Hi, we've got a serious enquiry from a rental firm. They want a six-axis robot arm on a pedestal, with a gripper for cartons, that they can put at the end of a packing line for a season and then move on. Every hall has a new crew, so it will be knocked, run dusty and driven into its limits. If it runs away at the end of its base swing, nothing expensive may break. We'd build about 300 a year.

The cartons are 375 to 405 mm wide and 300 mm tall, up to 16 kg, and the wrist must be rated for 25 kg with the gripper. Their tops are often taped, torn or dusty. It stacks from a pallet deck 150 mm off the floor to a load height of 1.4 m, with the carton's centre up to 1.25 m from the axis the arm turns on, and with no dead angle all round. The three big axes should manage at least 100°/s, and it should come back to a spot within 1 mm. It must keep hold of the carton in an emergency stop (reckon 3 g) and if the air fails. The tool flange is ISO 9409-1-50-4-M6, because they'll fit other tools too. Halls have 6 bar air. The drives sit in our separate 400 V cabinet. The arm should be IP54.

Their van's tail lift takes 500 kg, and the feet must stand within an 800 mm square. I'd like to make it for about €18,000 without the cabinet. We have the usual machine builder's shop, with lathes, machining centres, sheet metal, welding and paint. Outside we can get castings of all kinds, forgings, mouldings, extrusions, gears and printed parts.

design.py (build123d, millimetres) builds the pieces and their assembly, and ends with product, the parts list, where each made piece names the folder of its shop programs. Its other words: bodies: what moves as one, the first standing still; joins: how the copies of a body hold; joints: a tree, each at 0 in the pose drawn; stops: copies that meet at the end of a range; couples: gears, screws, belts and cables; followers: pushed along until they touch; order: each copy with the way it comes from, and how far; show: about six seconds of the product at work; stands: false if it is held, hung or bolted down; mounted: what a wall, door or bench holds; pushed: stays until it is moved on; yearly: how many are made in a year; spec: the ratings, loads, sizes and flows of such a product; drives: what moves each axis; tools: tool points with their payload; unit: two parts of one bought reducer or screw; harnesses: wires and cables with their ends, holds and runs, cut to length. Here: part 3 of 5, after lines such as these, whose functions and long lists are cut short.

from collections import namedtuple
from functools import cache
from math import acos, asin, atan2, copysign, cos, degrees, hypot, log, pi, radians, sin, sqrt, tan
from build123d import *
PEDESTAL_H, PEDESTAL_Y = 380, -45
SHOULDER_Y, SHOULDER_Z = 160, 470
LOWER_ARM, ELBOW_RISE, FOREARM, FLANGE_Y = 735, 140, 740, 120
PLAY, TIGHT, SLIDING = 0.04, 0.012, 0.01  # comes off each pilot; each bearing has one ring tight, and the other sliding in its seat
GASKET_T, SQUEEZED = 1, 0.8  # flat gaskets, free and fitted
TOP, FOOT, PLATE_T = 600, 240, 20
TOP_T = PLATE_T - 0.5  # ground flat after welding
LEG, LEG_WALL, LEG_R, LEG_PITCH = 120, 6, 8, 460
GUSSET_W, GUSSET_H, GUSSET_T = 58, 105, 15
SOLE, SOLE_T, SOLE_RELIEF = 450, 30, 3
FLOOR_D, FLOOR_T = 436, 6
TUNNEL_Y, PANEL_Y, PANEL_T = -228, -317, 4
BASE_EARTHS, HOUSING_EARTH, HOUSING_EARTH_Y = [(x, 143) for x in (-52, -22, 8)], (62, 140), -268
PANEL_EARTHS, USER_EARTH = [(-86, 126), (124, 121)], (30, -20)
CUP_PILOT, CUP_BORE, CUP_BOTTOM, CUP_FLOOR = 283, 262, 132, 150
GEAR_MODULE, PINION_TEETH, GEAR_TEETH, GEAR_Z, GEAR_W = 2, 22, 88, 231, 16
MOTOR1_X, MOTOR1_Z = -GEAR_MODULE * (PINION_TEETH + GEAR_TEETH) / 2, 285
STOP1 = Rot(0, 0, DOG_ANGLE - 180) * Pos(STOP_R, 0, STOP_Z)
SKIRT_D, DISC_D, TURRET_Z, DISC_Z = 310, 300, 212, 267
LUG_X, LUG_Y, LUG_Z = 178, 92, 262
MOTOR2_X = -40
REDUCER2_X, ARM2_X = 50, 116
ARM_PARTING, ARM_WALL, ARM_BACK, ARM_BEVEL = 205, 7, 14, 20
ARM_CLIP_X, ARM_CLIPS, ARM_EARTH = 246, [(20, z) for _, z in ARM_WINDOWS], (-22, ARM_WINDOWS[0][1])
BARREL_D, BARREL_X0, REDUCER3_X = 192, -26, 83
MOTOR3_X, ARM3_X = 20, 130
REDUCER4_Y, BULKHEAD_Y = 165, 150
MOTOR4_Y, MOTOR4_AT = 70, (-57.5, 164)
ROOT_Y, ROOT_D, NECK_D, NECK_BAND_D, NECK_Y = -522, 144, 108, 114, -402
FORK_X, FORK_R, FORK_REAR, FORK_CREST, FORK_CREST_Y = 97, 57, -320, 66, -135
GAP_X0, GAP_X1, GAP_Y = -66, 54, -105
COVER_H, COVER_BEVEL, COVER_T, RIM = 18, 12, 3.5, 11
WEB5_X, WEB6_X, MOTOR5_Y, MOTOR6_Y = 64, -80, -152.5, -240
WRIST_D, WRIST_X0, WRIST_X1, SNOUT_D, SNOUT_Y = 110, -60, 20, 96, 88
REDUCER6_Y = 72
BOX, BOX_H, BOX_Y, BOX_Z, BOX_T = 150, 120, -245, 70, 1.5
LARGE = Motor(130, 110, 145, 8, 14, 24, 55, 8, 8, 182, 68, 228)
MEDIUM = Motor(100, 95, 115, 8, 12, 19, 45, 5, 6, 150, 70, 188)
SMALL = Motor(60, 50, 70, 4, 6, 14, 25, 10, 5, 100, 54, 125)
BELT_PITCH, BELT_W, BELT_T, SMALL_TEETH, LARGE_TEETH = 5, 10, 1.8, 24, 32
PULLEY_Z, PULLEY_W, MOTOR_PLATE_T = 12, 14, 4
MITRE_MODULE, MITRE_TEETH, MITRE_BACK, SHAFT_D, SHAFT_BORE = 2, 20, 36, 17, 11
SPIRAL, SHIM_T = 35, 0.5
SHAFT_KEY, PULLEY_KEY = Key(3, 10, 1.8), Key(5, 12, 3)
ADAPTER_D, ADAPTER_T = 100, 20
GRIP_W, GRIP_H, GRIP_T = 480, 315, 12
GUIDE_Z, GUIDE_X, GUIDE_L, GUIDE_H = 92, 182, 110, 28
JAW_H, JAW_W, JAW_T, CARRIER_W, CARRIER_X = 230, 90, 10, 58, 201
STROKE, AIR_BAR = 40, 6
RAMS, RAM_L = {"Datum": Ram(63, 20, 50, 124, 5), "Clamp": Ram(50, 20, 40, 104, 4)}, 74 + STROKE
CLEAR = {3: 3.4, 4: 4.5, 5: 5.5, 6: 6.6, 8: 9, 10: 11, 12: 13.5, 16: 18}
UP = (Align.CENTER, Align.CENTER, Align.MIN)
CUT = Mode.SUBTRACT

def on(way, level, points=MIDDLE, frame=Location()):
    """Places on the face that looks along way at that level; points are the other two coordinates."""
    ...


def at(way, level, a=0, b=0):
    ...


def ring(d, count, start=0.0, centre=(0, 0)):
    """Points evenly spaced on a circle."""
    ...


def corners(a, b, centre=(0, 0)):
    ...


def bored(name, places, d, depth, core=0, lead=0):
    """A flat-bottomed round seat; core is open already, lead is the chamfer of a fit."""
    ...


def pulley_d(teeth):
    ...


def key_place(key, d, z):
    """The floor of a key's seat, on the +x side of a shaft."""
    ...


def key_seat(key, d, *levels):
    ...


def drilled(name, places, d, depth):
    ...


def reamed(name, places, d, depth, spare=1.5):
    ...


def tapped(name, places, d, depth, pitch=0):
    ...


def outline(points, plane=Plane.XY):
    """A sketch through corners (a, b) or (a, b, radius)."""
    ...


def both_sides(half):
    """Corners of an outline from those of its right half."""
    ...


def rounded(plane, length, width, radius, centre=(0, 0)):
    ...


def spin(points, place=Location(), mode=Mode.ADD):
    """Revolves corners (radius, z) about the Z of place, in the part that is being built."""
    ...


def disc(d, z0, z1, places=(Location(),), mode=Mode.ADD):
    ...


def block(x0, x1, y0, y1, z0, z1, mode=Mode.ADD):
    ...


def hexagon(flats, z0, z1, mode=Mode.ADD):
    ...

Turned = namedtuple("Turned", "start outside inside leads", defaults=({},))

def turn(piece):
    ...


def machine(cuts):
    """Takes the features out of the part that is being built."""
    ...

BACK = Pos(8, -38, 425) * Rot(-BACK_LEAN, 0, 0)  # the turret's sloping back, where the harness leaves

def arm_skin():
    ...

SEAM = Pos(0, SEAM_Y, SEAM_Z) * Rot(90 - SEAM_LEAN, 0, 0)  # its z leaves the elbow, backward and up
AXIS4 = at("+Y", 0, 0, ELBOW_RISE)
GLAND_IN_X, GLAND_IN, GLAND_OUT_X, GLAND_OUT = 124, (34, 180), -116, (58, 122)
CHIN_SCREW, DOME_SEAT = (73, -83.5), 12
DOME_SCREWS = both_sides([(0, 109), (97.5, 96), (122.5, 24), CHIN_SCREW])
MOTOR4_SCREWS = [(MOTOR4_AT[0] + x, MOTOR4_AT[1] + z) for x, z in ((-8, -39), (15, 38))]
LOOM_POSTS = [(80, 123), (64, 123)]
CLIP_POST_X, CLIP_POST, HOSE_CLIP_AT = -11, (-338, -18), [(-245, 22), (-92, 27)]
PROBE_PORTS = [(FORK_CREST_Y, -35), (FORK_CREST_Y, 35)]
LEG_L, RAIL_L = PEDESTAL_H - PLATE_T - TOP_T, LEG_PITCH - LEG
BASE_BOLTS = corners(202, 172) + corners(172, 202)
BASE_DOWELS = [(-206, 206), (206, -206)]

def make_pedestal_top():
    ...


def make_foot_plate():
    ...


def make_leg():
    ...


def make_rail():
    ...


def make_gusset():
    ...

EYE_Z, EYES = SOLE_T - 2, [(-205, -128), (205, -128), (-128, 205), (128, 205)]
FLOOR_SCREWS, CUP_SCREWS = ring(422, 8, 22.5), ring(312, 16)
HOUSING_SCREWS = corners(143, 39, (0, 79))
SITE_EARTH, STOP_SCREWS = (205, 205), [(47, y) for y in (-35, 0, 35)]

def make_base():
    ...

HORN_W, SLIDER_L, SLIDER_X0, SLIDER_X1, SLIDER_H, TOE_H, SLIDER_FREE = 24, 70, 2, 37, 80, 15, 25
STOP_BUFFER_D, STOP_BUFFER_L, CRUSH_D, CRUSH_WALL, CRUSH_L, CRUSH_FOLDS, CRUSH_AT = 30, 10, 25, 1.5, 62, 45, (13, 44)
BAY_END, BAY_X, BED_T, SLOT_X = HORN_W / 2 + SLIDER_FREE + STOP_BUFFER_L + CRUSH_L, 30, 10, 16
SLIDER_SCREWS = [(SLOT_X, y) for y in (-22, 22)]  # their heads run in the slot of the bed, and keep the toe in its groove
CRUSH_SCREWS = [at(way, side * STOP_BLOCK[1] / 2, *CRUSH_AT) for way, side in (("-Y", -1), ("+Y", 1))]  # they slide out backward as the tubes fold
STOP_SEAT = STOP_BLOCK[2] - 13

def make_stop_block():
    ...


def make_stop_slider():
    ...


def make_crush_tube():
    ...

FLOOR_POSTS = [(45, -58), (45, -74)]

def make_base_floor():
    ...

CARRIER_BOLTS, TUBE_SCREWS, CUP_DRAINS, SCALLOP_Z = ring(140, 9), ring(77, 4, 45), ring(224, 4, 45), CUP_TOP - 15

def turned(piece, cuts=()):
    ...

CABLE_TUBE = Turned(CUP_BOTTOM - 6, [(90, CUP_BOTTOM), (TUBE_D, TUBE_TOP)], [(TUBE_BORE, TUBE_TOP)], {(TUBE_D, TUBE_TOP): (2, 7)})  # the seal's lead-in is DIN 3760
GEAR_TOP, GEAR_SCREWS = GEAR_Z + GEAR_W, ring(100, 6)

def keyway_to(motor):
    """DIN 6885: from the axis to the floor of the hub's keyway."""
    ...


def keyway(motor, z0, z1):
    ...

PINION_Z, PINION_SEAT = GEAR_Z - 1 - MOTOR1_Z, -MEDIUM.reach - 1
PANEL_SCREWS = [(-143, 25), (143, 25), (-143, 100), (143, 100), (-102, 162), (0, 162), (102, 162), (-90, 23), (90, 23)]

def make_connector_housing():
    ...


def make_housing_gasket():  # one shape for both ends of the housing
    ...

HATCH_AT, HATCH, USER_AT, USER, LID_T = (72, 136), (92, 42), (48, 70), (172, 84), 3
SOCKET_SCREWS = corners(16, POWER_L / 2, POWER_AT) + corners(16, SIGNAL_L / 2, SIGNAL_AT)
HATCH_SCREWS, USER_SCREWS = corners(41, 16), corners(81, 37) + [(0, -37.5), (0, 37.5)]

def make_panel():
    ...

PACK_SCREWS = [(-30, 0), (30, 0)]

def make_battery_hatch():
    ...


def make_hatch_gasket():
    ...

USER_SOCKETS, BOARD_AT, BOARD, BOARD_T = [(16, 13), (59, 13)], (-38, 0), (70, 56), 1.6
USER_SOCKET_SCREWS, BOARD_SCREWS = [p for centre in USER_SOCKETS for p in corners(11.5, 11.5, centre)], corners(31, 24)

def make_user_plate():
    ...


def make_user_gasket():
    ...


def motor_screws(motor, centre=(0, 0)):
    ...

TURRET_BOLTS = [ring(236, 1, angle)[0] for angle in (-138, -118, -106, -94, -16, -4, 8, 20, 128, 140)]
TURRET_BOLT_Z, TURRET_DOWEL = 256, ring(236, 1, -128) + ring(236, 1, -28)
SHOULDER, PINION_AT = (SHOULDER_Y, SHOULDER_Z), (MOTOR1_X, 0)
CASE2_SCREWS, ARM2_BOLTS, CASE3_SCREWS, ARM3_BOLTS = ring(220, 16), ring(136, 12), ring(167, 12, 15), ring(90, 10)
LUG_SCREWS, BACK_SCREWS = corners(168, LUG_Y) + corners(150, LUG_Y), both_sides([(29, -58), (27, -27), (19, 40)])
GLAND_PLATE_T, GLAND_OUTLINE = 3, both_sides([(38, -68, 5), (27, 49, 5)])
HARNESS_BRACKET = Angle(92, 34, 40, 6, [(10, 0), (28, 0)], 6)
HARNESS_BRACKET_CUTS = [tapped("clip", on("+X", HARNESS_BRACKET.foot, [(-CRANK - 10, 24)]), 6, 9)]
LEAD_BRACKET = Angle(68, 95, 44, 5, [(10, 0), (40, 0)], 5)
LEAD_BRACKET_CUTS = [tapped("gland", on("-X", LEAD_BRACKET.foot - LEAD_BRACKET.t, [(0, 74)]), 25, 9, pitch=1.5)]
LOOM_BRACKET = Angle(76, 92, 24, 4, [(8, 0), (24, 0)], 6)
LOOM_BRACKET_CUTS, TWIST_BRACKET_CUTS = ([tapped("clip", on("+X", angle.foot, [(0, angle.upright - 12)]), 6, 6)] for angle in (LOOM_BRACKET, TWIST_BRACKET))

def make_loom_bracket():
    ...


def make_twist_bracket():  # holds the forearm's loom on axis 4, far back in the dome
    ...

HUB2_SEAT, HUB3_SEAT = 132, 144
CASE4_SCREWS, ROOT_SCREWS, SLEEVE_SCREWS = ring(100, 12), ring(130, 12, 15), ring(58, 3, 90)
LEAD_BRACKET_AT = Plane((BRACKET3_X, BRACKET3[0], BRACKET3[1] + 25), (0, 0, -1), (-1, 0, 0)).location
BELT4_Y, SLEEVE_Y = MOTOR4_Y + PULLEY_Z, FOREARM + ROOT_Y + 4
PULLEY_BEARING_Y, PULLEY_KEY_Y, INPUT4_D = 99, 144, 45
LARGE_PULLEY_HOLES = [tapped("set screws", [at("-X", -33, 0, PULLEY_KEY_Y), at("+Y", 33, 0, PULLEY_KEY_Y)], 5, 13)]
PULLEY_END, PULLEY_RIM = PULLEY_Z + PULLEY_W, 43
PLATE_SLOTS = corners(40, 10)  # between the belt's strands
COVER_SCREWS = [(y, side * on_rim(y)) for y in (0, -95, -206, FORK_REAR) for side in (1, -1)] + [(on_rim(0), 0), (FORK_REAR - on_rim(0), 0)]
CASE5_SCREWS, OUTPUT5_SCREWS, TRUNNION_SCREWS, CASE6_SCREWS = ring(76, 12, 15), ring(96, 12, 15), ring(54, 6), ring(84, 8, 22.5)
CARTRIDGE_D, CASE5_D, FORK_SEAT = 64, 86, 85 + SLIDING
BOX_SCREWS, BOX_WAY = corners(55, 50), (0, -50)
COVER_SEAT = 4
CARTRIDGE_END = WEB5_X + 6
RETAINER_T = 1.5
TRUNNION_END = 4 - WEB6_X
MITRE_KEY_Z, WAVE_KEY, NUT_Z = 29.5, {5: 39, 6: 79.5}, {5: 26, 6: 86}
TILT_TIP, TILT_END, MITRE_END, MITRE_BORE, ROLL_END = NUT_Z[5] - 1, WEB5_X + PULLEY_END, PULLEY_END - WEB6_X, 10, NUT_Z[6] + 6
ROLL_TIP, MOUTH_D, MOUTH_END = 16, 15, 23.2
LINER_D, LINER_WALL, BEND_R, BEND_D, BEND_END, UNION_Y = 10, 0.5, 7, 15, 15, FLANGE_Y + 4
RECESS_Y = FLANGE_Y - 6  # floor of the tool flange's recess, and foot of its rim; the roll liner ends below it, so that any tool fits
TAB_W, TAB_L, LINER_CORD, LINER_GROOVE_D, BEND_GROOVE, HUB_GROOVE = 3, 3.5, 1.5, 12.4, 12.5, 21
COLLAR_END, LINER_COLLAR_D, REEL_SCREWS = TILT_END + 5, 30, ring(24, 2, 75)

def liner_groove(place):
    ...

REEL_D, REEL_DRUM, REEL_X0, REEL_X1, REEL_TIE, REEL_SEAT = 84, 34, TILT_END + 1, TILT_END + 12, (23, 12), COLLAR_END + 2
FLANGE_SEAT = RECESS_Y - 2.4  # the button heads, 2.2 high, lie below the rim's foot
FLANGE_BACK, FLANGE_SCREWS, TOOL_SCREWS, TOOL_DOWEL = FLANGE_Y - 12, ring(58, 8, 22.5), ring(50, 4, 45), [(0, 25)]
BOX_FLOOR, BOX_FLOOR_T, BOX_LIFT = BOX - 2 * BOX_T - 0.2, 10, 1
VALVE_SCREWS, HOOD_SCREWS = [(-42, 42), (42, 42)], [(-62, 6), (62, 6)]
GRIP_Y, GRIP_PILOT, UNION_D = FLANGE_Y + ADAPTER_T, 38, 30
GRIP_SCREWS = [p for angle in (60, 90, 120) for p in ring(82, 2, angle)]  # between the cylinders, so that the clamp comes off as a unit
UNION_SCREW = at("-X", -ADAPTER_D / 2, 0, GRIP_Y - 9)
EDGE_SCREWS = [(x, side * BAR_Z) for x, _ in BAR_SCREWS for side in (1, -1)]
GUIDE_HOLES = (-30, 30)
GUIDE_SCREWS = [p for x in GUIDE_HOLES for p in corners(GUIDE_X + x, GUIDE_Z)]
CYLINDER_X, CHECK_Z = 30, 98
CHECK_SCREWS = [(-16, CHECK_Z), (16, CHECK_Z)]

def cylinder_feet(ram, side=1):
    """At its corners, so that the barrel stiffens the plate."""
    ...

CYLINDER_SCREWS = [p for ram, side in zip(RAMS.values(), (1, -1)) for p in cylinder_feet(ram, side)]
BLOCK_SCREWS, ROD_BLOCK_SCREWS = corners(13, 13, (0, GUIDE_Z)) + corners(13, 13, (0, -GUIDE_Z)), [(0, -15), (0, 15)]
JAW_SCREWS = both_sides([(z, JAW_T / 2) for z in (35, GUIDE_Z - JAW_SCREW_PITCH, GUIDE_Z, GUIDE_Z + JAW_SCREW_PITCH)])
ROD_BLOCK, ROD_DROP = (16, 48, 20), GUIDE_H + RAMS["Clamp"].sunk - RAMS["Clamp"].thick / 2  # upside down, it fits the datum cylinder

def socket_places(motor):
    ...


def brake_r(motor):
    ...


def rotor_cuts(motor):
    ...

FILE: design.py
def make_rotor(motor):
    shaft, journal, pack, lining = motor.shaft / 2 - 0.01, motor.shaft / 2 + 2.97, 0.27 * motor.side - 0.7, brake_r(motor) - 3
    with BuildPart() as rotor:
        spin([(0, -motor.reach), (shaft - 0.5, -motor.reach), (shaft, 0.5 - motor.reach), (shaft, -motor.shoulder), (journal, -motor.shoulder), (journal, 18.1), (pack, 18.1),
              (pack, motor.body - 40.1), (journal, motor.body - 40.1), (journal, motor.body - 29.7), (lining, motor.body - 29.7), (lining, motor.body - 25), (5, motor.body - 25),
              (5, motor.body + 10), (0, motor.body + 10)])
        block(0, keyway_to(motor) - 0.4, 0.01 - motor.key / 2, motor.key / 2 - 0.01, 1 - motor.reach, -motor.shoulder - 2)
        machine(rotor_cuts(motor))
    return rotor.part


def make_brake(motor):
    with BuildPart() as brake:
        spin([(7, motor.body - 24.7), (brake_r(motor), motor.body - 24.7), (brake_r(motor), motor.body - 2), (7, motor.body - 2)])
    return brake.part


def make_encoder(motor):
    with BuildPart() as encoder:
        with BuildSketch(Plane.XY.offset(motor.body)) as foot:
            side, corner = (motor.cap + 6, 3) if motor == LARGE else (min(motor.cap + 14, motor.side - 2), 14)
            Rectangle(side, side)
            chamfer(foot.vertices(), corner)
        extrude(amount=motor.length - motor.body - 23)
        spin([(0, motor.body), (motor.cap / 2, motor.body), (motor.cap / 2, motor.length, 2), (0, motor.length)])
        if motor == SMALL:
            block(-9, 9, 20, 40, motor.length - 20, motor.length - 4)
        else:
            disc(12, -12, 0, socket_places(motor)[1:])
        disc(10.2, motor.body, motor.body + 11, mode=CUT)
    return encoder.part


POWER_TAIL, ENCODER_TAIL = (42, 0, 24), (0, 0, 14)


def make_power_plug():
    """M23, angled."""
    with BuildPart() as plug:
        spin([(11.5, -7), (14, -7), (14, 8), (12.5, 8), (12.5, 37, 6), (0, 37), (0, 0), (11.5, 0)])
        with Locations((0, 0, 0.5)), PolarLocations(14.3, 18):
            Cylinder(1.2, 15, mode=CUT)
        spin([(0, 0), (11, 0), (11, 22), (12.5, 23), (12.5, 30), (9, 32), (9, POWER_TAIL[0]), (0, POWER_TAIL[0])], at("+X", 0, 0, POWER_TAIL[2]))
    return plug.part


def make_encoder_plug():
    with BuildPart() as plug:
        spin([(6, -6), (7.5, -6), (7.5, 6), (5, ENCODER_TAIL[2]), (0, ENCODER_TAIL[2]), (0, 0), (6, 0)])
    return plug.part


# ---------------------------------------------------------------- bought: reducers, along z in the frame of their axis

def pilot(d, end, groove):
    """A pilot with the groove of an O-ring of 2.5."""
    return [(d - PLAY, groove - 1.8), (d - 4, groove + 1.8), (d - PLAY, end)]


def raceway(d, end, middle, width):
    """A journal or a bore with the track of the bearing that holds it along the axis."""
    return [(d, middle - width / 2), (d + 6, middle + width / 2), (d, end)]


ORING1_Z, ORING2_X, ORING3_X, ORING4_Y = TURRET_Z + 5, REDUCER2_X - 10, REDUCER3_X - 10, REDUCER4_Y + 10
CASE2_END, CASE3_END, OUTPUT4_Y, OUTPUT5_END, CASE6_SEAT = REDUCER2_X + 22, REDUCER3_X + 18, 200.5, WRIST_X1 + 22, SNOUT_Y + 11.5
REDUCERS = {
    "Reducer 1 carrier": (Turned(CUP_FLOOR, raceway(170 - PLAY, 222, 190, 20), [(70, 196), (80, 222)]), [tapped("cup", on("-Z", CUP_FLOOR, CARRIER_BOLTS), 12, 22)]),
    "Reducer 1 case": (Turned(157, [(204, 190), (256, TURRET_Z), *pilot(200, 222, ORING1_Z)], raceway(170.05, 222, 190, 20.1)),
                       [tapped("turret", on("+Z", TURRET_Z, TURRET_BOLTS), 10, 22), reamed("dowel", on("+Z", TURRET_Z, TURRET_DOWEL), 8, 12)]),
    "Reducer 1 input": (Turned(196.1, [(79.9, 223), (112, GEAR_Z), (78 - PLAY, GEAR_Z + 4)], [(66, GEAR_Z + 4)]), [tapped("gear", on("+Z", GEAR_Z, GEAR_SCREWS), 6, 8)]),
    "Reducer 2 case": (Turned(22, [*pilot(202, REDUCER2_X, ORING2_X), (238, CASE2_END), (202, 106)], raceway(170.05, 106, 64, 20.1)),
                       [drilled("turret", on("+Z", CASE2_END, CASE2_SCREWS), CLEAR[8], 23)]),
    "Reducer 2 output": (Turned(14, raceway(170 - PLAY, ARM2_X, 64, 20), [(40.1, 52), (20, ARM2_X)]), [tapped("arm", on("+Z", ARM2_X, ARM2_BOLTS), 12, 21)]),
    "Reducer 3 case": (Turned(64, [*pilot(150, REDUCER3_X, ORING3_X), (183, CASE3_END), (150, 124)], raceway(125.05, 124, 94, 16.1)),
                       [drilled("elbow", on("+Z", CASE3_END, CASE3_SCREWS), CLEAR[8], 19)]),
    "Reducer 3 output": (Turned(56, raceway(125 - PLAY, ARM3_X, 94, 16), [(32.1, 92), (16, ARM3_X)]), [tapped("arm", on("+Z", ARM3_X, ARM3_BOLTS), 10, 18)]),
    "Reducer 4 case": (Turned(REDUCER4_Y, [*pilot(120, 189, ORING4_Y), (114, 200), *raceway(96, 214, 208, 6)], raceway(45.05, 214, 190, 10.1)),
                       [tapped("elbow", on("-Z", REDUCER4_Y, CASE4_SCREWS), 6, 12)]),
    "Reducer 4 output": (Turned(OUTPUT4_Y, [(142, FOREARM + ROOT_Y), (100 - PLAY, SLEEVE_Y)], [*raceway(96.1, 214.1, 208, 6.1), (45.1, SLEEVE_Y)]),
                         [drilled("forearm", on("-Z", OUTPUT4_Y, ROOT_SCREWS), CLEAR[5], 19), tapped("sleeve", on("+Z", SLEEVE_Y, SLEEVE_SCREWS), 4, 8)]),
    "Reducer 4 input": (Turned(135, raceway(INPUT4_D - PLAY, SLEEVE_Y - 2, 190, 10), [(36, SLEEVE_Y - 2)]), [key_seat(PULLEY_KEY, INPUT4_D, PULLEY_KEY_Y)]),
    "Reducer 5 case": (Turned(33, [*raceway(78, OUTPUT5_END + 0.5, 37.5, 4), (CASE5_D, GAP_X1)], [(61.1, GAP_X1 - 7.5), (CARTRIDGE_D, GAP_X1)]),
                       [tapped("fork", on("+Z", GAP_X1, CASE5_SCREWS), 4, 9)]),
    "Reducer 5 output": (Turned(WRIST_X1 - 3, [(76 - PLAY, WRIST_X1), (107, OUTPUT5_END)], [(52, 22.2), (LINER_D, 24.5), (61.1, 32.9), *raceway(78.1, OUTPUT5_END, 37.5, 4.1)]),
                         [drilled("wrist", on("+Z", OUTPUT5_END, OUTPUT5_SCREWS), CLEAR[4], 23)]),
    "Reducer 6 case": (Turned(REDUCER6_Y, [(72 - PLAY, SNOUT_Y), (SNOUT_D, 105)], [(52.1, 91.9), *raceway(70.1, 105, 98, 8.1)]),
                       [bored("screw seats", on("+Z", 105, CASE6_SCREWS), 7.6, 105 - CASE6_SEAT), drilled("wrist", on("+Z", CASE6_SEAT, CASE6_SCREWS), CLEAR[4], 13)]),
    "Reducer 6 output": (Turned(74, [(52, 92), *raceway(70, FLANGE_BACK, 98, 8)], [(49.1, 92), (32, 94), (12, FLANGE_BACK - 3.5), (30, FLANGE_BACK)]), [tapped("flange", on("+Z", FLANGE_BACK, FLANGE_SCREWS), 4, 10)])}


def make_reducer_part(name):
    return turned(*REDUCERS[name])


def make_tilt_output():
    """Its hub carries the inner end of the tilt liner, and seals it."""
    with BuildPart() as output:
        add(make_reducer_part("Reducer 5 output"))
        spin([(LINER_D / 2, WRIST_X1 - 3), (10, WRIST_X1 - 3), (10, 23), (LINER_D / 2, 23)])
        liner_groove(Pos(0, 0, HUB_GROOVE))
    return output.part


INPUT_GEARS = {2: (LARGE, 40, 90), 3: (MEDIUM, 32, 70)}  # motor, diameter, length from its flange


def make_input_gear(motor, d, length):
    """A bolt draws it onto the end of the motor's shaft; its nose leads into the lip seal."""
    with BuildPart() as gear:
        spin([(CLEAR[6] / 2, -length), (d / 2 - 2, -length), (d / 2, 7 - length), (d / 2, -motor.shoulder - 1), (motor.shaft / 2, -motor.shoulder - 1),
              (motor.shaft / 2, -motor.reach), (CLEAR[6] / 2, -motor.reach)])
        keyway(motor, -motor.reach, 0)
    return gear.part


HUB_BORE, KEY_TOP = SHAFT_D + 0.03, SHAFT_D / 2 - SHAFT_KEY.sunk + SHAFT_KEY.side
WAVE_GENERATORS = {5: Turned(NUT_Z[5] + 5, [(61, 45), (25, CARTRIDGE_END - 14)], [(HUB_BORE, CARTRIDGE_END - 14)], {(25, CARTRIDGE_END - 14): (1.3, 4)}),
                   6: Turned(74, [(49, 91)], [(HUB_BORE, NUT_Z[6]), (38, 91)])}


def hub_keyway():
    block(0, KEY_TOP + 0.2, -SHAFT_KEY.side / 2, SHAFT_KEY.side / 2, 0, ROLL_END, CUT)


def make_wave_generator(k):
    with BuildPart() as cam:
        turn(WAVE_GENERATORS[k])
        hub_keyway()
    return cam.part


def make_key(key):
    with BuildPart() as feather:
        with BuildSketch():
            SlotOverall(key.length - 0.1, key.side - 0.01)
        extrude(amount=key.side)
    return feather.part


def make_locknut():
    """DIN 981, KM3."""
    with BuildPart() as nut:
        spin([(SHAFT_D / 2, 0), (14, 0), (14, 5), (SHAFT_D / 2, 5)])
        with PolarLocations(14, 4):
            Box(4, 4, 10, mode=CUT)
    return nut.part


MITRE_SCREW = at("+X", 16, 0, 28.5)

def make_mitre_gear(hand):
    """The apex of its cones is the origin; hand is 1 for a right-hand spiral and -1 for a left-hand one."""
    pitch = MITRE_MODULE * MITRE_TEETH / 2
    cone = pitch * sqrt(2)
    toe, wind = (cone - 9) / cone, hand * degrees(tan(radians(SPIRAL)) * sqrt(2))
    tooth = both_sides([(1.75, -3.2), (1.75, -1.2), (1.49, 0), (1.14, 1), (0.66, 2)])
    with BuildPart() as gear:
        bore, low, back, end = HUB_BORE / 2, pitch - 1.8, pitch + 1.8, MITRE_BACK - SHIM_T
        spin([(bore, back * toe), (low * toe, back * toe), (low, back), (16, 24), (16, 32.5), (10.5, 32.5), (10.5, end), (bore, end)])
        one = loft([Rot(0, 0, wind * log(k)) * outline([(a * k, b * k) for a, b in tooth], Plane((pitch * k, 0, pitch * k), (0, -1, 0), (1, 0, 1)))
                    for k in (0.99, (1 + toe) / 2, toe + 0.01)], mode=Mode.PRIVATE)
        with PolarLocations(0, MITRE_TEETH):
            add(one)
        hub_keyway()
        disc(4, -9, 1, [MITRE_SCREW], CUT)
    return gear.part


def make_belt(span, teeth):
    """From the motor's pulley at the origin to one with that many teeth on +x."""
    with BuildPart() as belt:
        for wall, mode in ((BELT_T, Mode.ADD), (0.01, CUT)):
            small, large = pulley_d(SMALL_TEETH) / 2 + wall, pulley_d(teeth) / 2 + wall
            lean = asin((large - small) / span)
            a, b = (-small * sin(lean), small * cos(lean)), (span - large * sin(lean), large * cos(lean))
            with BuildSketch(Plane.XY.offset(PULLEY_Z + (PULLEY_W - BELT_W) / 2)):
                with BuildLine():
                    ThreePointArc(a, (-small, 0), (a[0], -a[1]))
                    Line((a[0], -a[1]), (b[0], -b[1]))
                    ThreePointArc((b[0], -b[1]), (span + large, 0), b)
                    Line(b, a)
                make_face()
            extrude(amount=BELT_W, dir=(0, 0, 1), mode=mode)
    return belt.part


# ---------------------------------------------------------------- bought: bearings, seals and fasteners

def make_ring(bore, outside, width):
    with BuildPart() as part:
        spin([(bore / 2, 0), (outside / 2, 0), (outside / 2, width), (bore / 2, width)])
    return part.part


def make_bearing(bore, outside, width):
    race, land, track, middle = round(bore / 2 + 0.16 * (outside - bore), 1), outside / 2 - 0.16 * (outside - bore), width / 5, width / 2

    def ball_track(r):
        return [(r, middle - track), (r - 0.6, middle - track / 2), (r - 0.6, middle + track / 2), (r, middle + track)]

    with BuildPart() as inner:
        spin([(bore / 2 - 0.002, 0), (race, 0), *ball_track(race), (race, width), (bore / 2 - 0.002, width)])
    with BuildPart() as outer:
        spin([(race + 0.03, 0.3), (land, 0.3), (land, 0), (outside / 2, 0), (outside / 2, width), (land, width), (land, width - 0.3), (race + 0.03, width - 0.3), *ball_track(race + 0.03)[::-1]])
    return inner.part, outer.part


def make_lip_seal(bore, outside, width):
    with BuildPart() as seal:
        r, rim, t, lip = bore / 2, outside / 2, min(2, (outside - bore) / 7), max(width - 2, 2.5)
        spin([(r + t / 2, 0), (rim, 0), (rim, width), (rim - t, width), (rim - t, t), (r + 1.5 * t, t), (r + t, lip), (r, lip), (r, lip - 1)])
    return seal.part


def make_o_ring(bore, cord=2.5):
    with BuildPart() as seal:
        Torus((bore + cord) / 2, cord / 2)
    return seal.part


@cache
def make_screw(standard, d, length):
    tip = [(0, -length), (d / 2 - 0.45, -length), (d / 2, 0.45 - length), (d / 2, 0)]
    with BuildPart() as screw:
        if standard == "ISO4762":
            r, key = {3: (2.75, 2.5), 4: (3.5, 3), 5: (4.25, 4), 6: (5, 5), 8: (6.5, 6), 10: (8, 8), 12: (9, 10), 16: (12, 14)}[d]
            spin([*tip, (r, 0), (r, 0.9 * d), (r - 0.09 * d, d), (0, d)])
            hexagon(key, 0.45 * d, d, CUT)
        elif standard == "ISO7380":
            r, key = {3: (2.85, 2), 4: (3.8, 2.5), 5: (4.75, 3), 6: (5.25, 4)}[d]
            spin([*tip, (r, 0), (r, 0.08 * d), (0.9 * r, 0.22 * d), (0.46 * r, 0.55 * d), (0, 0.55 * d)])
            hexagon(key, 0.22 * d, d, CUT)
        else:
            spin([*tip, (0, 0)])
            hexagon(d / 2, -d / 2, 0, CUT)
    return screw.part


def make_dowel(d, length):
    """ISO 2338, m6."""
    with BuildPart() as dowel:
        disc(d + TIGHT, 0, length)
        chamfer(dowel.edges().filter_by(GeomType.CIRCLE), 0.1 * d)
    return dowel.part


def make_core_plug():
    """DIN 443; its rim lies on z = 0."""
    with BuildPart() as plug:
        disc(MITRE_BORE + 0.1, -4, 0)
        disc(MITRE_BORE - 1.4, -3.25, 0, mode=CUT)
    return plug.part


def make_lifting_eye():
    """DIN 580, M12."""
    with BuildPart() as eye:
        spin([(0, -20), (6, -20), (6, 0), (15, 0), (15, 4), (9, 10), (0, 10)])
        with Locations(at("+X", 0, 0, 27.5)):
            Torus(21, 5.5)
    return eye.part


def make_stud(d, length, head):
    """A plug, buffer or fitting: a thread under a turned head of (radius, z)."""
    with BuildPart() as stud:
        spin([(0, -length), (d / 2, -length), (d / 2, 0), *head, (0, head[-1][1])])
    return stud.part


def make_grease_plug():
    with BuildPart() as plug:
        add(make_stud(10, 8, [(7, 0), (7, 3)]))
        hexagon(5, -2, 3, CUT)
    return plug.part


def make_grease_nipple():
    with BuildPart() as nipple:
        add(make_stud(10, 6, [(4, 0), (4, 3), (2.4, 5), (2.4, 6.5), (3.25, 7.5), (2, 10.5)]))
        hexagon(11, 0, 3)
    return nipple.part


def make_air_fitting():
    with BuildPart() as fitting:
        add(make_stud(12, 14, [(6.5, 0), (6.5, 16), (5, 16), (5, 19)]))
        hexagon(19, 0, 7)
        disc(4, -14, 19, mode=CUT)
    return fitting.part


GLANDS = {"Turret": (40, 32, 18), "Elbow": (32, 26, 16), "Lead": (25, 19, 14)}  # thread, a bore that the small plugs pass, height


def make_gland(size, bore, height):
    with BuildPart() as gland:
        add(make_stud(size, 9, [(size / 2, 5), (size / 2 + 1.5, 5), (size / 2 + 1.5, height, 4)]))
        hexagon(size + 4, 0, 4)
        disc(bore, -9, height, mode=CUT)
    return gland.part


def make_potting(gland, bundle):
    """A round plug of resin in the gland's loose sleeve, which comes out with the harness; it also fills the gaps between the wires"""
    _, bore, height = gland
    with BuildPart() as resin:
        spin([(bundle / 2, -9), (bore / 2 - PLAY, -9), (bore / 2 - PLAY, height), (bundle / 2, height)])
    return resin.part


GROMMET_HOLES = {"supply": (-2, 6, 6), "coils": (-7, -2, 4.7), "open": (6.5, 3, 3), "close": (6.5, -3, 3), "sensors": (0, -7, 2.2)}  # x, y, diameter


def make_grommet():
    with BuildPart() as grommet:
        disc(30.6, 0, 8)
        for x, y, d in GROMMET_HOLES.values():
            disc(d, 0, 8, [Pos(x, y)], CUT)
    return grommet.part


def make_edge_guard(z, r):
    """A lipped strip that is laid round the rim of a hub's opening."""
    section, sections = [(4, 0), (4, 2, 1), (-3.3, 2, 2.5), (-3.3, -ARM_WALL - 4, 1.4), (-0.3, -ARM_WALL - 4, 1.4), (-0.3, 0)], []
    for k in range(25):
        place = at("+X", 0, 0, z) * Rot(0, 0, 14.9 * k - 88.8) * Pos(r, 0)
        rim = max(point.X for point, _ in arm_skin().find_intersection_points(Axis((place * Pos(2, 0)).position, (1, 0, 0))))
        sections.append(place * Pos(0, 0, rim) * outline(section, Plane.XZ))
    with BuildPart() as guard:
        loft(sections)
    return guard.part


def make_gland_nut(flats=45, d=40):
    with BuildPart() as nut:
        hexagon(flats, 0, 5)
        disc(d, 0, 5, mode=CUT)
    return nut.part


CLIP_T = 2


def clip_eye(bore):
    return Pos(0, bore / 2 + 9, bore / 2 + CLIP_T)


def make_clip(bore):
    """DIN 3016; the cable runs along x."""
    with BuildPart() as clip:
        block(-7.5, 7.5, -7, bore / 2 + 9, 0, CLIP_T)
        disc(bore + 2 * CLIP_T - 0.2, -7.5, 7.5, [clip_eye(bore) * at("+X", 0)])
        disc(bore, -8, 8, [clip_eye(bore) * Pos(0, 0, -0.05) * at("+X", 0)], CUT)
        disc(CLEAR[6], 0, CLIP_T, mode=CUT)
    return clip.part


# ---------------------------------------------------------------- bought: panel fittings and pneumatics

LEVER_W, LOCK_PIN_D, LOCK_PIN_Z, LOCK_PIN_INSET = 46, 4, 32, 16


def lock_pins(pitch):
    return on("+X", 0, [(side * (pitch / 2 - LOCK_PIN_INSET), LOCK_PIN_Z) for side in (1, -1)])


def make_socket(pitch):
    """A bulkhead housing with its insert and two locking levers, shut over the pins of the hood."""
    with BuildPart() as socket:
        extrude(rounded(Plane.XY, 43, pitch + 10, 4), 4)
        extrude(rounded(Plane.XY, 41, pitch - 10, 5), 27)
        block(-16.5, 16.5, 10 - pitch / 2, pitch / 2 - 10, -10, 0)
        for side in (1, -1):
            with Locations((0, side * (pitch / 2 - LOCK_PIN_INSET), 24)):
                Box(LEVER_W, 12, 28)
            with Locations((0, side * (pitch / 2 - 10), 21)):
                Box(LEVER_W, 12, 8)
            with Locations((0, side * (pitch / 2 - 2), 22)):  # the lever's grip
                Box(20, 14, 8)
        extrude(rounded(Plane.XY.offset(27), 43.2, pitch, 1), 12, mode=CUT)
        disc(LOCK_PIN_D + 0.05, -LEVER_W / 2, LEVER_W / 2, lock_pins(pitch), CUT)
        disc(CLEAR[4], 0, 4, on("+Z", 0, corners(16, pitch / 2)), CUT)
    return socket.part


def make_floor_plug(pitch, d, out, along, drop):
    """The hood on the cabinet's cable, and the first stretch of that cable."""
    with BuildPart() as plug:
        extrude(rounded(Plane.XY.offset(27), 43, pitch - 9, 5), 12)
        loft([rounded(Plane.XY.offset(39), 40, pitch - 12, 5), rounded(Plane.XY.offset(76), 36, pitch - 20, 7)])
        for z in (47, 57, 67):  # grip ribs
            extrude(rounded(Plane.XY.offset(z), 42, pitch - 36, 2), 3)
        extrude(rounded(Plane.XY.offset(39), 14, pitch - 11, 2), 30)
        disc(LOCK_PIN_D, -LEVER_W / 2, LEVER_W / 2, lock_pins(pitch))
        hexagon(d + 9, 76, 83)
        disc(d + 6, 83, 92)
        with BuildLine() as way:
            FilletPolyline((0, 0, 92), (0, 0, out), (-along, -drop, out), radius=85)
        with BuildSketch(Plane.XY.offset(92)):
            Circle(d / 2)
        sweep(path=way.wire())
    return plug.part


def make_round_socket(pins, key):
    """Only a plug with that many contacts, and its keyway at that angle, goes in."""
    with BuildPart() as socket:
        extrude(rounded(Plane.XY, 30, 30, 3), 3)
        spin([(0, -10), (9.5, -10), (9.5, 3), (11, 3), (11, 15, 1), (8, 15), (8, 5), (0, 5)])
        disc(1.5, 5, 11, on("+Z", 0, ring(9, pins)))
        with PolarLocations(7.5, 1, key):
            Box(2, 2.5, 14, align=UP)
        disc(CLEAR[3], 0, 3, on("+Z", 0, corners(11.5, 11.5)), CUT)
    return socket.part


def make_battery_pack():
    with BuildPart() as pack:
        block(-34, 34, -6, 6, 0, 2)
        block(-24, 24, -13.5, 13.5, 0, 8)
        disc(14.5, -12.5, 12.5, on("+Y", 0, [(x, 10) for x in (-15.5, 0, 15.5)]))
        disc(CLEAR[3], 0, 2, on("+Z", 0, PACK_SCREWS), CUT)
    return pack.part


VALVE_FACE, VALVE_PORTS = 27, {"supply": (-4, 34), "open": (12, 50), "close": (22, 50)}


def make_valve():
    with BuildPart() as valve:
        block(-48, 48, 33, 51, 0, 4)
        block(-36, 36, 33, 51, 0, 60)
        disc(9, 0, 6, on("+Y", VALVE_FACE, VALVE_PORTS.values()))
        disc(CLEAR[4], 0, 4, on("+Z", 0, VALVE_SCREWS), CUT)
    return valve.part


UNION_L, UNION_PORTS = 64, (38, 52)  # from its seat in the adapter


def make_union():
    """Housing and stem of the rotary feed-through; the stem plugs into the roll liner, and its tab lies in the liner's slot."""
    tip, bore, seat = LINER_D / 2 - LINER_WALL - PLAY, 4, RECESS_Y - UNION_Y
    with BuildPart() as housing:
        spin([(8.03, 0), (UNION_D / 2 - PLAY / 2, 0, 0.5), (UNION_D / 2 - PLAY / 2, UNION_L, 2), (0, UNION_L), (0, UNION_L - 6), (10.03, UNION_L - 6), (10.03, 4), (8.03, 4)])
        disc(9, 12, UNION_D / 2 + 1, [place for way in ("+Y", "-Y") for place in on(way, 0, [(0, z) for z in UNION_PORTS])])
    with BuildPart() as stem:
        spin([(bore, seat - 8), (tip, seat - 8), (tip, seat), (6.5, seat), (6.5, -6), (8, -6), (8, 4.05), (10, 4.05), (10, UNION_L - 6.05), (0, UNION_L - 6.05), (0, 0), (bore, 0)])
        block(bore + 0.1, LINER_D / 2 - PLAY / 2, -1.47, 1.47, seat - 3, seat)
    return housing.part, stem.part


CHECK_W, CHECK_Y, CHECK_T, CHECK_PORTS = 48, -14, 32, {"open": (-7, 9), "close": (7, 23)}  # x of each inlet, and the level of its passage


def make_check_block():
    """Each line comes in from -y and leaves to both sides, through a check valve that only the other line's pressure opens."""
    with BuildPart() as check:
        block(-CHECK_W / 2, CHECK_W / 2, CHECK_Y, 7, 0, CHECK_T)
        disc(CLEAR[4], 0, CHECK_T, on("+Z", 0, CHECK_SCREWS, Pos(0, -CHECK_Z)), CUT)
        for x, z in CHECK_PORTS.values():
            disc(2.5, -CHECK_W / 2, CHECK_W / 2, [at("+X", 0, CHECK_Y / 2, z)], CUT)
            disc(2.4, CHECK_Y, CHECK_Y / 2, [at("+Y", 0, x, z)], CUT)
    return check.part


def make_guide_rail():
    with BuildPart() as rail:
        extrude(outline(both_sides([(7.5, 0), (7.5, 6), (5.5, 8), (5.5, 10), (7.5, 12), (7.5, 15)]), Plane.YZ), GUIDE_L / 2, both=True)
        holes = [(x, 0) for x in GUIDE_HOLES]
        machine([bored("seats", on("+Z", 15, holes), 7.5, 5.3), drilled("screws", on("+Z", 15, holes), CLEAR[4], 16)])
    return rail.part


GUIDE_BLOCK_CUTS = [tapped("carrier", on("+Z", GUIDE_H, corners(13, 13)), 4, 7)]


def make_guide_block():
    with BuildPart() as runner:
        extrude(outline(both_sides([(0, 15.05), (7.55, 15.05), (7.55, 11.98), (5.55, 9.98), (5.55, 8.02), (7.55, 6.02), (7.55, 4.3), (17, 4.3), (17, GUIDE_H)])[1:], Plane.YZ), 30, both=True)
        machine(GUIDE_BLOCK_CUTS)
    return runner.part


PISTON_X, PISTON_L, ROD_END = 108, 24, CARRIER_X - ROD_BLOCK[0] / 2
CYLINDER_PORTS = {"close": PISTON_X - 3, "open": PISTON_X - PISTON_L - STROKE + 3}
FOOT_SEAT = 28  # above the face of the gripper plate
SENSOR_X, SENSOR_L, SENSOR_T, SENSOR_SCREWS = 48, 56, 7, [(5, 0), (51, 0)]
ROD_CUTS = [tapped("rod block", on("+X", ROD_END), 8, 16)]


def cylinder_port(ram, port):
    return at("+Y", ram.wide / 2, CYLINDER_PORTS[port])


def sensor_place(ram):
    return at("-Y", -ram.wide / 2, SENSOR_X)


def barrel_cuts(ram):
    return [tapped("sensor", on("+Z", 0, SENSOR_SCREWS, sensor_place(ram)), 3, 6)]


def make_sensor():
    """It reads the piston's magnet over the whole stroke."""
    with BuildPart() as sensor:
        block(0, SENSOR_L, -4, 4, 0, SENSOR_T)
        disc(CLEAR[3], 0, SENSOR_T, on("+Z", 0, SENSOR_SCREWS), CUT)
    return sensor.part


def make_cylinder(ram):
    with BuildPart() as barrel:
        extrude(rounded(Plane.YZ.offset(CYLINDER_X), ram.wide, ram.thick, 3), RAM_L)
        disc(ram.thick - 6, PISTON_X - PISTON_L - STROKE, PISTON_X, on("+X", 0), CUT)
        disc(ram.rod + 0.06, PISTON_X, CYLINDER_X + RAM_L, on("+X", 0), CUT)
        disc(CLEAR[5], -ram.thick / 2, ram.thick / 2, on("+Z", 0, cylinder_feet(ram)), CUT)
        disc(9.5, FOOT_SEAT + ram.sunk - ram.thick / 2, ram.thick / 2, on("+Z", 0, cylinder_feet(ram)) + on("-Z", 0, cylinder_feet(ram)), CUT)
        disc(2.5, -ram.wide / 2, 0, [cylinder_port(ram, port) for port in CYLINDER_PORTS], CUT)
        machine(barrel_cuts(ram))
    return barrel.part


def make_piston_rod(ram):
    with BuildPart() as rod:
        disc(ram.thick - 6.06, PISTON_X - PISTON_L, PISTON_X, on("+X", 0))
        disc(ram.rod, PISTON_X, ROD_END, on("+X", 0))
        machine(ROD_CUTS)
    return rod.part


# ---------------------------------------------------------------- where things stand

def lift(z):
    return Pos(0, 0, z)


def twist(angle):
    return Rot(0, 0, angle)


OVER = Rot(180, 0, 0)
ON_GASKET, BEDDED = lift(SQUEEZED), (SQUEEZED - GASKET_T) / 2  # a gasket is drawn into both of its faces
BASE = lift(PEDESTAL_H)
ARM = BASE * Pos(0, SHOULDER_Y, SHOULDER_Z)
ELBOW = ARM * lift(LOWER_ARM)
WRIST = ELBOW * Pos(0, FOREARM, ELBOW_RISE)
STAND = Pos(0, PEDESTAL_Y)
LEGS = on("+Z", 0, corners(LEG_PITCH / 2, LEG_PITCH / 2), STAND)
HOUSING = BASE * Pos(0, -SQUEEZED)
HOUSING_ENDS = [BASE * at("-Y", TUNNEL_Y), HOUSING * at("-Y", PANEL_Y)]
PANEL = HOUSING_ENDS[1] * ON_GASKET
FACE = PANEL * lift(PANEL_T)
HATCH_ON, USER_ON = FACE * Pos(*HATCH_AT) * ON_GASKET, FACE * Pos(*USER_AT) * ON_GASKET
BOARD_ON = USER_ON * Pos(*BOARD_AT, LID_T - 8) * OVER
TURRET_BACK = BASE * BACK * at("-Y", 0)
GLAND_PLATE, DOME = TURRET_BACK * ON_GASKET, ELBOW * SEAM * ON_GASKET
JOINT2, JOINT3, JOINT4 = ARM * at("+X", 0), ELBOW * at("+X", 0), ELBOW * AXIS4
JOINT5, MITRE, JOINT6 = WRIST * at("+X", 0), WRIST * at("-X", 0), WRIST * at("+Y", 0)
MITRE_IN, MITRE_OUT = MITRE * twist(180 / MITRE_TEETH), JOINT6 * twist(180)
MOTOR = {1: BASE * at("+Z", MOTOR1_Z, *PINION_AT) * twist(90), 2: ARM * at("-X", MOTOR2_X) * twist(180), 3: ELBOW * at("-X", MOTOR3_X) * twist(90),
         4: ELBOW * at("-Y", MOTOR4_Y, *MOTOR4_AT), 5: WRIST * at("-X", WEB5_X, MOTOR5_Y), 6: WRIST * at("+X", WEB6_X, MOTOR6_Y)}
SIZE = {1: MEDIUM, 2: LARGE, 3: MEDIUM, 4: SMALL, 5: SMALL, 6: SMALL}
SHAFT = {k: place * OVER for k, place in MOTOR.items()}
POWER_PLUG = {k: MOTOR[k] * socket_places(SIZE[k])[0] * twist(angle) for k, angle in ((1, -90), (2, 0), (3, 150))}
ENCODER_PLUG = {k: MOTOR[k] * socket_places(SIZE[k])[1] for k in (1, 2, 3)}
BELT4_SPAN, BELT4_ANGLE = hypot(MOTOR4_AT[0], MOTOR4_AT[1] - ELBOW_RISE), degrees(atan2(MOTOR4_AT[1] - ELBOW_RISE, -MOTOR4_AT[0]))
CHEEKS = [WRIST * Rot(0, angle, 0) * Pos(FORK_X, 0) for angle in (0, 180)]
COVERS = [cheek * Pos(SQUEEZED, 0) for cheek in CHEEKS]
BOX_ON = WRIST * Pos(0, BOX_Y, BOX_Z)
GRIP = JOINT6 * lift(GRIP_Y + GRIP_T)
SIDES = [GRIP, GRIP * twist(180)]  # left and right
CYLINDERS = [GRIP * lift(ram.thick / 2 - ram.sunk) * Rot(0, angle, 0) for ram, angle in zip(RAMS.values(), (0, 180))]
CARRIERS = [side * Pos(CARRIER_X, 0, GUIDE_H) for side in SIDES]
JAWS = [carrier * at("+X", CARRIER_W / 2) for carrier in CARRIERS]
CHECK, UNION, REEL = GRIP * Pos(0, CHECK_Z), JOINT6 * lift(UNION_Y), JOINT5 * twist(105)
SENSORS = [cylinder * sensor_place(ram) for cylinder, ram in zip(CYLINDERS, RAMS.values())]
SHAFT_KEYS = [shaft * key_place(SHAFT_KEY, SHAFT_D, z) for shaft, z in ((JOINT5, WAVE_KEY[5]), (MITRE_IN, MITRE_KEY_Z), (MITRE_OUT, MITRE_KEY_Z), (MITRE_OUT, WAVE_KEY[6]))]
STOP = BASE * STOP1
SLIDER, CRUSH_TUBES = STOP * Pos(0, -SLIDER_FREE), [STOP * at(way, side * BAY_END, *CRUSH_AT) for way, side in (("+Y", -1), ("-Y", 1))]
LOOM_BRACKETS = [BASE * at("+Z", SOLE_RELIEF + FLOOR_T, *FLOOR_POSTS[0]) * twist(-90) * Pos(-LOOM_BRACKET.screws[0][0], 0),
                 ELBOW * at("-Y", MOTOR4_Y + MOTOR_PLATE_T, *LOOM_POSTS[0]) * twist(180) * Pos(-LOOM_BRACKET.screws[0][0], 0)]
BRACKET = BASE * Pos(140, LUG_Y, LUG_Z)
LEADS = ELBOW * LEAD_BRACKET_AT
TRUNK_D, ARM_BUNDLE_D, BRANCH_D, LEADS_D, HOSES_D = 26, 22, 16, 11, 6  # the harness, where clips and glands close on it
TRUNK_CLIP = LOOM_BRACKETS[0] * LOOM_BRACKET_CUTS[0].places[0] * twist(180)
EARTHS = [*on("-Y", TUNNEL_Y, BASE_EARTHS, BASE), HOUSING * at("-Y", HOUSING_EARTH_Y, *HOUSING_EARTH), ARM * at("-X", ARM_CLIP_X, *ARM_EARTH) * twist(180)]
PLATE_EARTHS = [*on("-Z", 0, PANEL_EARTHS[:1], PANEL), PANEL * at("-Z", 0, *PANEL_EARTHS[1]) * twist(180), USER_ON * at("-Z", 0, *USER_EARTH) * twist(90)]
EARTH_WASHERS = [*(place * lift(1) for place in EARTHS + PLATE_EARTHS), BASE * at("+Z", EYE_Z, *SITE_EARTH)]  # each on its ring lug; the last waits for the site's strap
BRANCH_CLIP = [BASE * at("+Z", LUG_Z, -168, -LUG_Y) * twist(-55), WRIST * at("+X", CLIP_POST_X, *CLIP_POST), LOOM_BRACKETS[1] * TWIST_BRACKET_CUTS[0].places[0] * twist(90)]
HOSE_CLIP = on("+X", WEB5_X, HOSE_CLIP_AT, WRIST)
ARM_CLIP = [BASE * at("+Z", LUG_Z, 168, -LUG_Y) * twist(40), BRACKET * HARNESS_BRACKET_CUTS[0].places[0] * twist(-90),
            *(place * twist(-90) for place in on("-X", ARM_CLIP_X, ARM_CLIPS, ARM))]
TURRET_GLAND, ELBOW_GLAND = GLAND_PLATE * lift(GLAND_PLATE_T), ELBOW * at("+X", GLAND_IN_X, *GLAND_IN)
LEAD_GLAND = [ELBOW * at("-X", GLAND_OUT_X, *GLAND_OUT), LEADS * LEAD_BRACKET_CUTS[0].places[0]]

JAW_BODIES = ("left jaw", "right jaw")
# Cap screws are class 12.9. Every screw and locknut is set in medium threadlocker, which also seals through holes; only the earth screws go in dry, on bare metal.
# The faces of reducers, motors, reducer cup, base floor and box floor are bedded in liquid sealant, and so is the valve box's rim on its floor.
CAP, BUTTON, GRUB = "ISO4762", "ISO7380", "ISO4026"
SCREWS = {  # standard, thread, length, and the places of each batch with the body that carries it
    "Base bolt": (CAP, 16, 30, [("base", on("+Z", SOLE_T - 16, BASE_BOLTS, BASE))]),
    "Floor screw": (BUTTON, 5, 16, [("base", on("-Z", SOLE_RELIEF, FLOOR_SCREWS, BASE))]),
    "Carrier bolt": (CAP, 12, 35, [("base", on("-Z", CUP_BOTTOM, CARRIER_BOLTS, BASE))]),
    "Tube screw": (CAP, 5, 16, [("base", on("-Z", CABLE_TUBE.start, TUBE_SCREWS, BASE))]),
    "Cup screw": (CAP, 10, 25, [("base", on("+Z", SCALLOP_Z, CUP_SCREWS, BASE))]),
    "Housing screw": (CAP, 5, 40, [("base", on("-Y", TUNNEL_Y - 30, HOUSING_SCREWS, HOUSING))]),
    "Panel screw": (BUTTON, 4, 12, [("base", on("+Z", 0, PANEL_SCREWS, FACE))]),
    "Socket screw": (CAP, 4, 8, [("base", on("+Z", 4, SOCKET_SCREWS, FACE))]),
    "User screw": (BUTTON, 3, 6, [("base", on("+Z", LID_T + 3, USER_SOCKET_SCREWS, USER_ON)), ("base", on("+Z", BOARD_T, BOARD_SCREWS, BOARD_ON))]),
    "Lid screw": (BUTTON, 3, 8, [("base", on("+Z", LID_T, USER_SCREWS, USER_ON)), ("base", on("+Z", LID_T, HATCH_SCREWS, HATCH_ON))]),
    "Pack screw": (BUTTON, 3, 5, [("base", on("-Z", -2, PACK_SCREWS, HATCH_ON))]),
    "Gear screw": (CAP, 6, 16, [("centre gear", on("+Z", GEAR_TOP - 7, GEAR_SCREWS, BASE))]),
    "Pinion screw": (CAP, 6, 14, [("rotor 1", on("-Z", PINION_SEAT - 2, frame=MOTOR[1]))]),
    "Shoulder draw bolt": (CAP, 6, 45, [("rotor 2", [SHAFT[2] * lift(INPUT_GEARS[2][2])])]),
    "Elbow draw bolt": (CAP, 6, 35, [("rotor 3", [SHAFT[3] * lift(INPUT_GEARS[3][2])])]),
    "Stop screw": (CAP, 12, 70, [("base", on("+Z", STOP_SEAT, STOP_SCREWS, STOP))]),
    "Crush screw": (CAP, 8, 70, [("base", [STOP * place]) for place in CRUSH_SCREWS]),
    "Slider screw": (CAP, 6, 10, [("stop slider", on("-Z", BED_T, SLIDER_SCREWS, SLIDER))]),
    "Turret bolt": (CAP, 10, 60, [("turret", on("+Z", TURRET_BOLT_Z, TURRET_BOLTS, BASE))]),
    "Motor screw": (CAP, 8, 25, [(body, on("+Z", SIZE[k].flange, motor_screws(SIZE[k]), MOTOR[k])) for k, body in ((1, "turret"), (2, "turret"), (3, "elbow"))]),
    "Reducer screw": (CAP, 8, 35, [("turret", on("+Z", CASE2_END, CASE2_SCREWS, JOINT2)), ("elbow", on("+Z", CASE3_END, CASE3_SCREWS, JOINT3))]),
    "Gland plate screw": (CAP, 5, 10, [("turret", on("+Z", GLAND_PLATE_T, BACK_SCREWS, GLAND_PLATE))]),
    "Bracket screw": (CAP, 6, 16, [("turret", on("+Z", HARNESS_BRACKET.t, HARNESS_BRACKET.screws, BRACKET)), ("elbow", on("+Z", LOOM_BRACKET.t, LOOM_BRACKET.screws, LOOM_BRACKETS[1]))]),
    "Floor bracket screw": (BUTTON, 6, 10, [("base", on("+Z", LOOM_BRACKET.t, LOOM_BRACKET.screws, LOOM_BRACKETS[0]))]),
    "Short clip screw": (CAP, 6, 8, [("base", [TRUNK_CLIP * lift(CLIP_T)]), ("turret", [ARM_CLIP[1] * lift(CLIP_T)]), ("elbow", [BRANCH_CLIP[2] * lift(CLIP_T)])]),
    "Earth screw": (CAP, 5, 10, [(body, [EARTH_WASHERS[k] * lift(1) for k in washers]) for body, washers in (("base", range(4)), ("lower arm", [4]), ("base", [8]))]),
    "Panel earth screw": (CAP, 5, 6, [("base", [EARTH_WASHERS[k] * lift(1) for k in washers]) for washers in ((5, 6), [7])]),
    "Clip screw": (CAP, 6, 10, [(body, [clip * lift(CLIP_T)]) for body, clip in zip(
        ["turret"] * 2 + ["lower arm"] * 2 + ["forearm"] * 3, [BRANCH_CLIP[0], ARM_CLIP[0], *ARM_CLIP[2:], BRANCH_CLIP[1], *HOSE_CLIP])]),
    "Shoulder bolt": (CAP, 12, 35, [("lower arm", on("+Z", HUB2_SEAT, ARM2_BOLTS, JOINT2))]),
    "Elbow bolt": (CAP, 10, 30, [("lower arm", on("+Z", HUB3_SEAT, ARM3_BOLTS, JOINT3))]),
    "Bulkhead screw": (CAP, 6, 30, [("elbow", on("-Z", BULKHEAD_Y - 6, CASE4_SCREWS, JOINT4))]),
    "Elbow plate screw": (CAP, 6, 16, [("elbow", on("-Y", MOTOR4_Y, MOTOR4_SCREWS, ELBOW))]),
    "Lead bracket screw": (CAP, 5, 14, [("elbow", on("+Z", LEAD_BRACKET.t, LEAD_BRACKET.screws, LEADS))]),
    "Dome screw": (CAP, 4, 20, [("elbow", on("+Z", DOME_SEAT, DOME_SCREWS, DOME))]),
    "Small motor screw": (CAP, 4, 10, [(body, on("+Z", SMALL.flange, motor_screws(SMALL), MOTOR[k])) for k, body in ((4, "elbow"), (5, "forearm"), (6, "forearm"))]),
    "Pulley screw": (BUTTON, 5, 12, [(f"rotor {k}", [SHAFT[k] * lift(PULLEY_END + 2)]) for k in (4, 5, 6)]),
    "Pulley set screw": (GRUB, 5, 10, [("input 4", [JOINT4 * place * lift(-0.5 - PLAY / 2)]) for place in LARGE_PULLEY_HOLES[0].places]),
    "Mitre set screw": (GRUB, 4, 6, [(body, [gear * MITRE_SCREW * lift(KEY_TOP - 10)]) for body, gear in (("mitre shaft", MITRE_IN), ("input 6", MITRE_OUT))]),
    "Union set screw": (GRUB, 6, 12, [("hand", [JOINT6 * UNION_SCREW * lift(12 + (UNION_D - PLAY - ADAPTER_D) / 2)])]),
    "Sleeve screw": (CAP, 4, 10, [("forearm", on("+Z", SLEEVE_Y + 4, SLEEVE_SCREWS, JOINT4))]),
    "Root screw": (CAP, 5, 30, [("forearm", on("-Z", OUTPUT4_Y, ROOT_SCREWS, JOINT4))]),
    "Wrist plate screw": (CAP, 5, 12, [("forearm", on("+Z", MOTOR_PLATE_T, PLATE_SLOTS, SHAFT[k])) for k in (5, 6)]),
    "Cartridge screw": (CAP, 4, 25, [("forearm", on("+Z", CARTRIDGE_END + RETAINER_T, CASE5_SCREWS, JOINT5))]),
    "Cover screw": (CAP, 4, 12, [("forearm", on("+X", COVER_SEAT, COVER_SCREWS, cover)) for cover in COVERS]),
    "Port screw": (BUTTON, 5, 8, [("forearm", on("+X", COVER_H, PROBE_PORTS, cover)) for cover in COVERS]),
    "Tilt screw": (CAP, 4, 30, [("wrist", on("+Z", OUTPUT5_END, OUTPUT5_SCREWS, JOINT5))]),
    "Reel screw": (BUTTON, 3, 6, [("wrist", on("+Z", REEL_SEAT, REEL_SCREWS, REEL))]),
    "Trunnion screw": (CAP, 4, 35, [("wrist", on("+Z", TRUNNION_END, TRUNNION_SCREWS, MITRE))]),
    "Snout screw": (CAP, 4, 20, [("wrist", on("+Z", CASE6_SEAT, CASE6_SCREWS, JOINT6))]),
    "Flange screw": (BUTTON, 4, 12, [("hand", on("+Z", FLANGE_SEAT, FLANGE_SCREWS, JOINT6))]),
    "Box screw": (CAP, 5, 18, [("forearm", on("+Z", BOX_FLOOR_T, BOX_SCREWS, BOX_ON))]),

    "Valve screw": (CAP, 4, 12, [("forearm", on("+Z", BOX_FLOOR_T + 4, VALVE_SCREWS, BOX_ON))]),
    "Hood screw": (BUTTON, 3, 8, [("forearm", on(way, side * BOX / 2, HOOD_SCREWS, BOX_ON)) for way, side in (("+Y", 1), ("-Y", -1))]),
    "Adapter screw": (CAP, 6, 20, [("hand", on("+Z", GRIP_Y - 9, TOOL_SCREWS, JOINT6))]),
    "Gripper screw": (CAP, 6, 16, [("hand", on("+Z", -6.5, GRIP_SCREWS, GRIP))]),
    "Bar screw": (BUTTON, 5, 20, [("hand", on("-Z", -GRIP_T, EDGE_SCREWS, GRIP))]),
    "Guide screw": (CAP, 4, 20, [("hand", on("+Z", 9.7, GUIDE_SCREWS, GRIP))]),
    "Check screw": (CAP, 4, 40, [("hand", on("+Z", CHECK_T, CHECK_SCREWS, GRIP))]),
    "Sensor screw": (BUTTON, 3, 12, [("hand", on("+Z", SENSOR_T, SENSOR_SCREWS, sensor)) for sensor in SENSORS]),
    "Cylinder screw": (CAP, 5, 40, [("hand", on("+Z", FOOT_SEAT, CYLINDER_SCREWS, GRIP))]),
    "Block screw": (CAP, 4, 16, [(body, on("+Z", JAW_T, BLOCK_SCREWS, carrier)) for body, carrier in zip(JAW_BODIES, CARRIERS)]),
    "Rod block screw": (BUTTON, 6, 25, [(body, on("+Z", JAW_T, ROD_BLOCK_SCREWS, carrier)) for body, carrier in zip(JAW_BODIES, CARRIERS)]),
    "Rod screw": (CAP, 8, 30, [(body, on("+X", ROD_END + ROD_BLOCK[0], frame=cylinder)) for body, cylinder in zip(JAW_BODIES, CYLINDERS)]),
    "Jaw screw": (BUTTON, 5, 20, [(body, on("+Z", JAW_T, JAW_SCREWS, jaw)) for body, jaw in zip(JAW_BODIES, JAWS)])}


def several(shape, places):
    return [place * shape for place in places]


def screws(name):
    *size, batches = SCREWS[name]
    return several(make_screw(*size), [place for _, places in batches for place in places])


if __name__ == "__main__":
    medium, small, shafts = [MOTOR[1], MOTOR[3]], [MOTOR[k] for k in (4, 5, 6)], [SHAFT[k] for k in (4, 5, 6)]
    gear_bearing, fork_bearing, shaft_bearing = make_bearing(80, 100, 10), make_bearing(65, 85, 10), make_bearing(SHAFT_D, 30, 7)
    liner_bearing, pulley_bearing, union = make_bearing(LINER_D, 19, 5), make_bearing(55, 72, 9), make_union()
    mouth_bearing = make_bearing(LINER_D, MOUTH_D, 4)
    shaft_bearings = [JOINT5 * lift(CARTRIDGE_END - 7), JOINT5 * lift(CARTRIDGE_END - 14), MITRE * lift(TRUNNION_END - 7), MITRE * lift(MITRE_BACK),
                      JOINT6 * lift(MITRE_BACK + 7), JOINT6 * lift(MITRE_BACK)]
    quarters = [twist(90 * k) for k in range(4)]
    assembly = Compound(children=[
        *several(make_foot_plate(), LEGS),  # Foot plate
        *several(make_leg(), [leg * lift(PLATE_T) * twist(90) for leg in LEGS]),  # Leg
        *several(make_gusset(), [leg * quarter * at("-Y", GUSSET_T / 2, LEG / 2, PLATE_T) for leg in LEGS for quarter in quarters]),  # Gusset
        *several(make_rail(), [STAND * quarter * at("+X", -RAIL_L / 2, -LEG_PITCH / 2, PEDESTAL_H - TOP_T - LEG / 2) for quarter in quarters]),  # Rail
        STAND * lift(PEDESTAL_H - TOP_T) * make_pedestal_top(),  # Pedestal top-1
        *several(make_dowel(8, 24), [*on("+Z", -12, BASE_DOWELS, BASE), *on("+Z", TURRET_Z - 12, TURRET_DOWEL, BASE)]),  # Dowel
        BASE * make_base(),  # Base-1
        BASE * lift(SOLE_RELIEF) * make_base_floor(),  # Base floor-1
        *several(make_lifting_eye(), [place * twist(angle) for place, angle in zip(on("+Z", EYE_Z, EYES, BASE), (0, 0, 90, 90))]),  # Lifting eye
        *several(make_ring(5.3, 10, 1), EARTH_WASHERS),  # Earth washer
        LOOM_BRACKETS[0] * make_loom_bracket(),  # Loom bracket-1
        LOOM_BRACKETS[1] * make_twist_bracket(),  # Twist bracket-1
        STOP * make_stop_block(),  # Stop block-1
        SLIDER * make_stop_slider(),  # Stop slider-1
        *several(make_crush_tube(), CRUSH_TUBES),  # Crush tube
        *several(make_stud(8, 6, [(STOP_BUFFER_D / 2, 0), (STOP_BUFFER_D / 2, STOP_BUFFER_L, 3)]), [tube * lift(CRUSH_L) for tube in CRUSH_TUBES]),  # Stop buffer
        HOUSING * make_connector_housing(),  # Connector housing-1
        *several(make_housing_gasket(), [face * lift(BEDDED) for face in HOUSING_ENDS]),  # Housing gasket
        FACE * Pos(*HATCH_AT, BEDDED) * make_hatch_gasket(),  # Hatch gasket-1
        FACE * Pos(*USER_AT, BEDDED) * make_user_gasket(),  # User gasket-1
        PANEL * make_panel(),  # Panel-1
        HATCH_ON * make_battery_hatch(),  # Battery hatch-1
        HATCH_ON * OVER * make_battery_pack(),  # Battery pack-1
        USER_ON * make_user_plate(),  # User plate-1
        USER_ON * Pos(*USER_SOCKETS[0], LID_T) * make_round_socket(8, 90),  # User socket-1
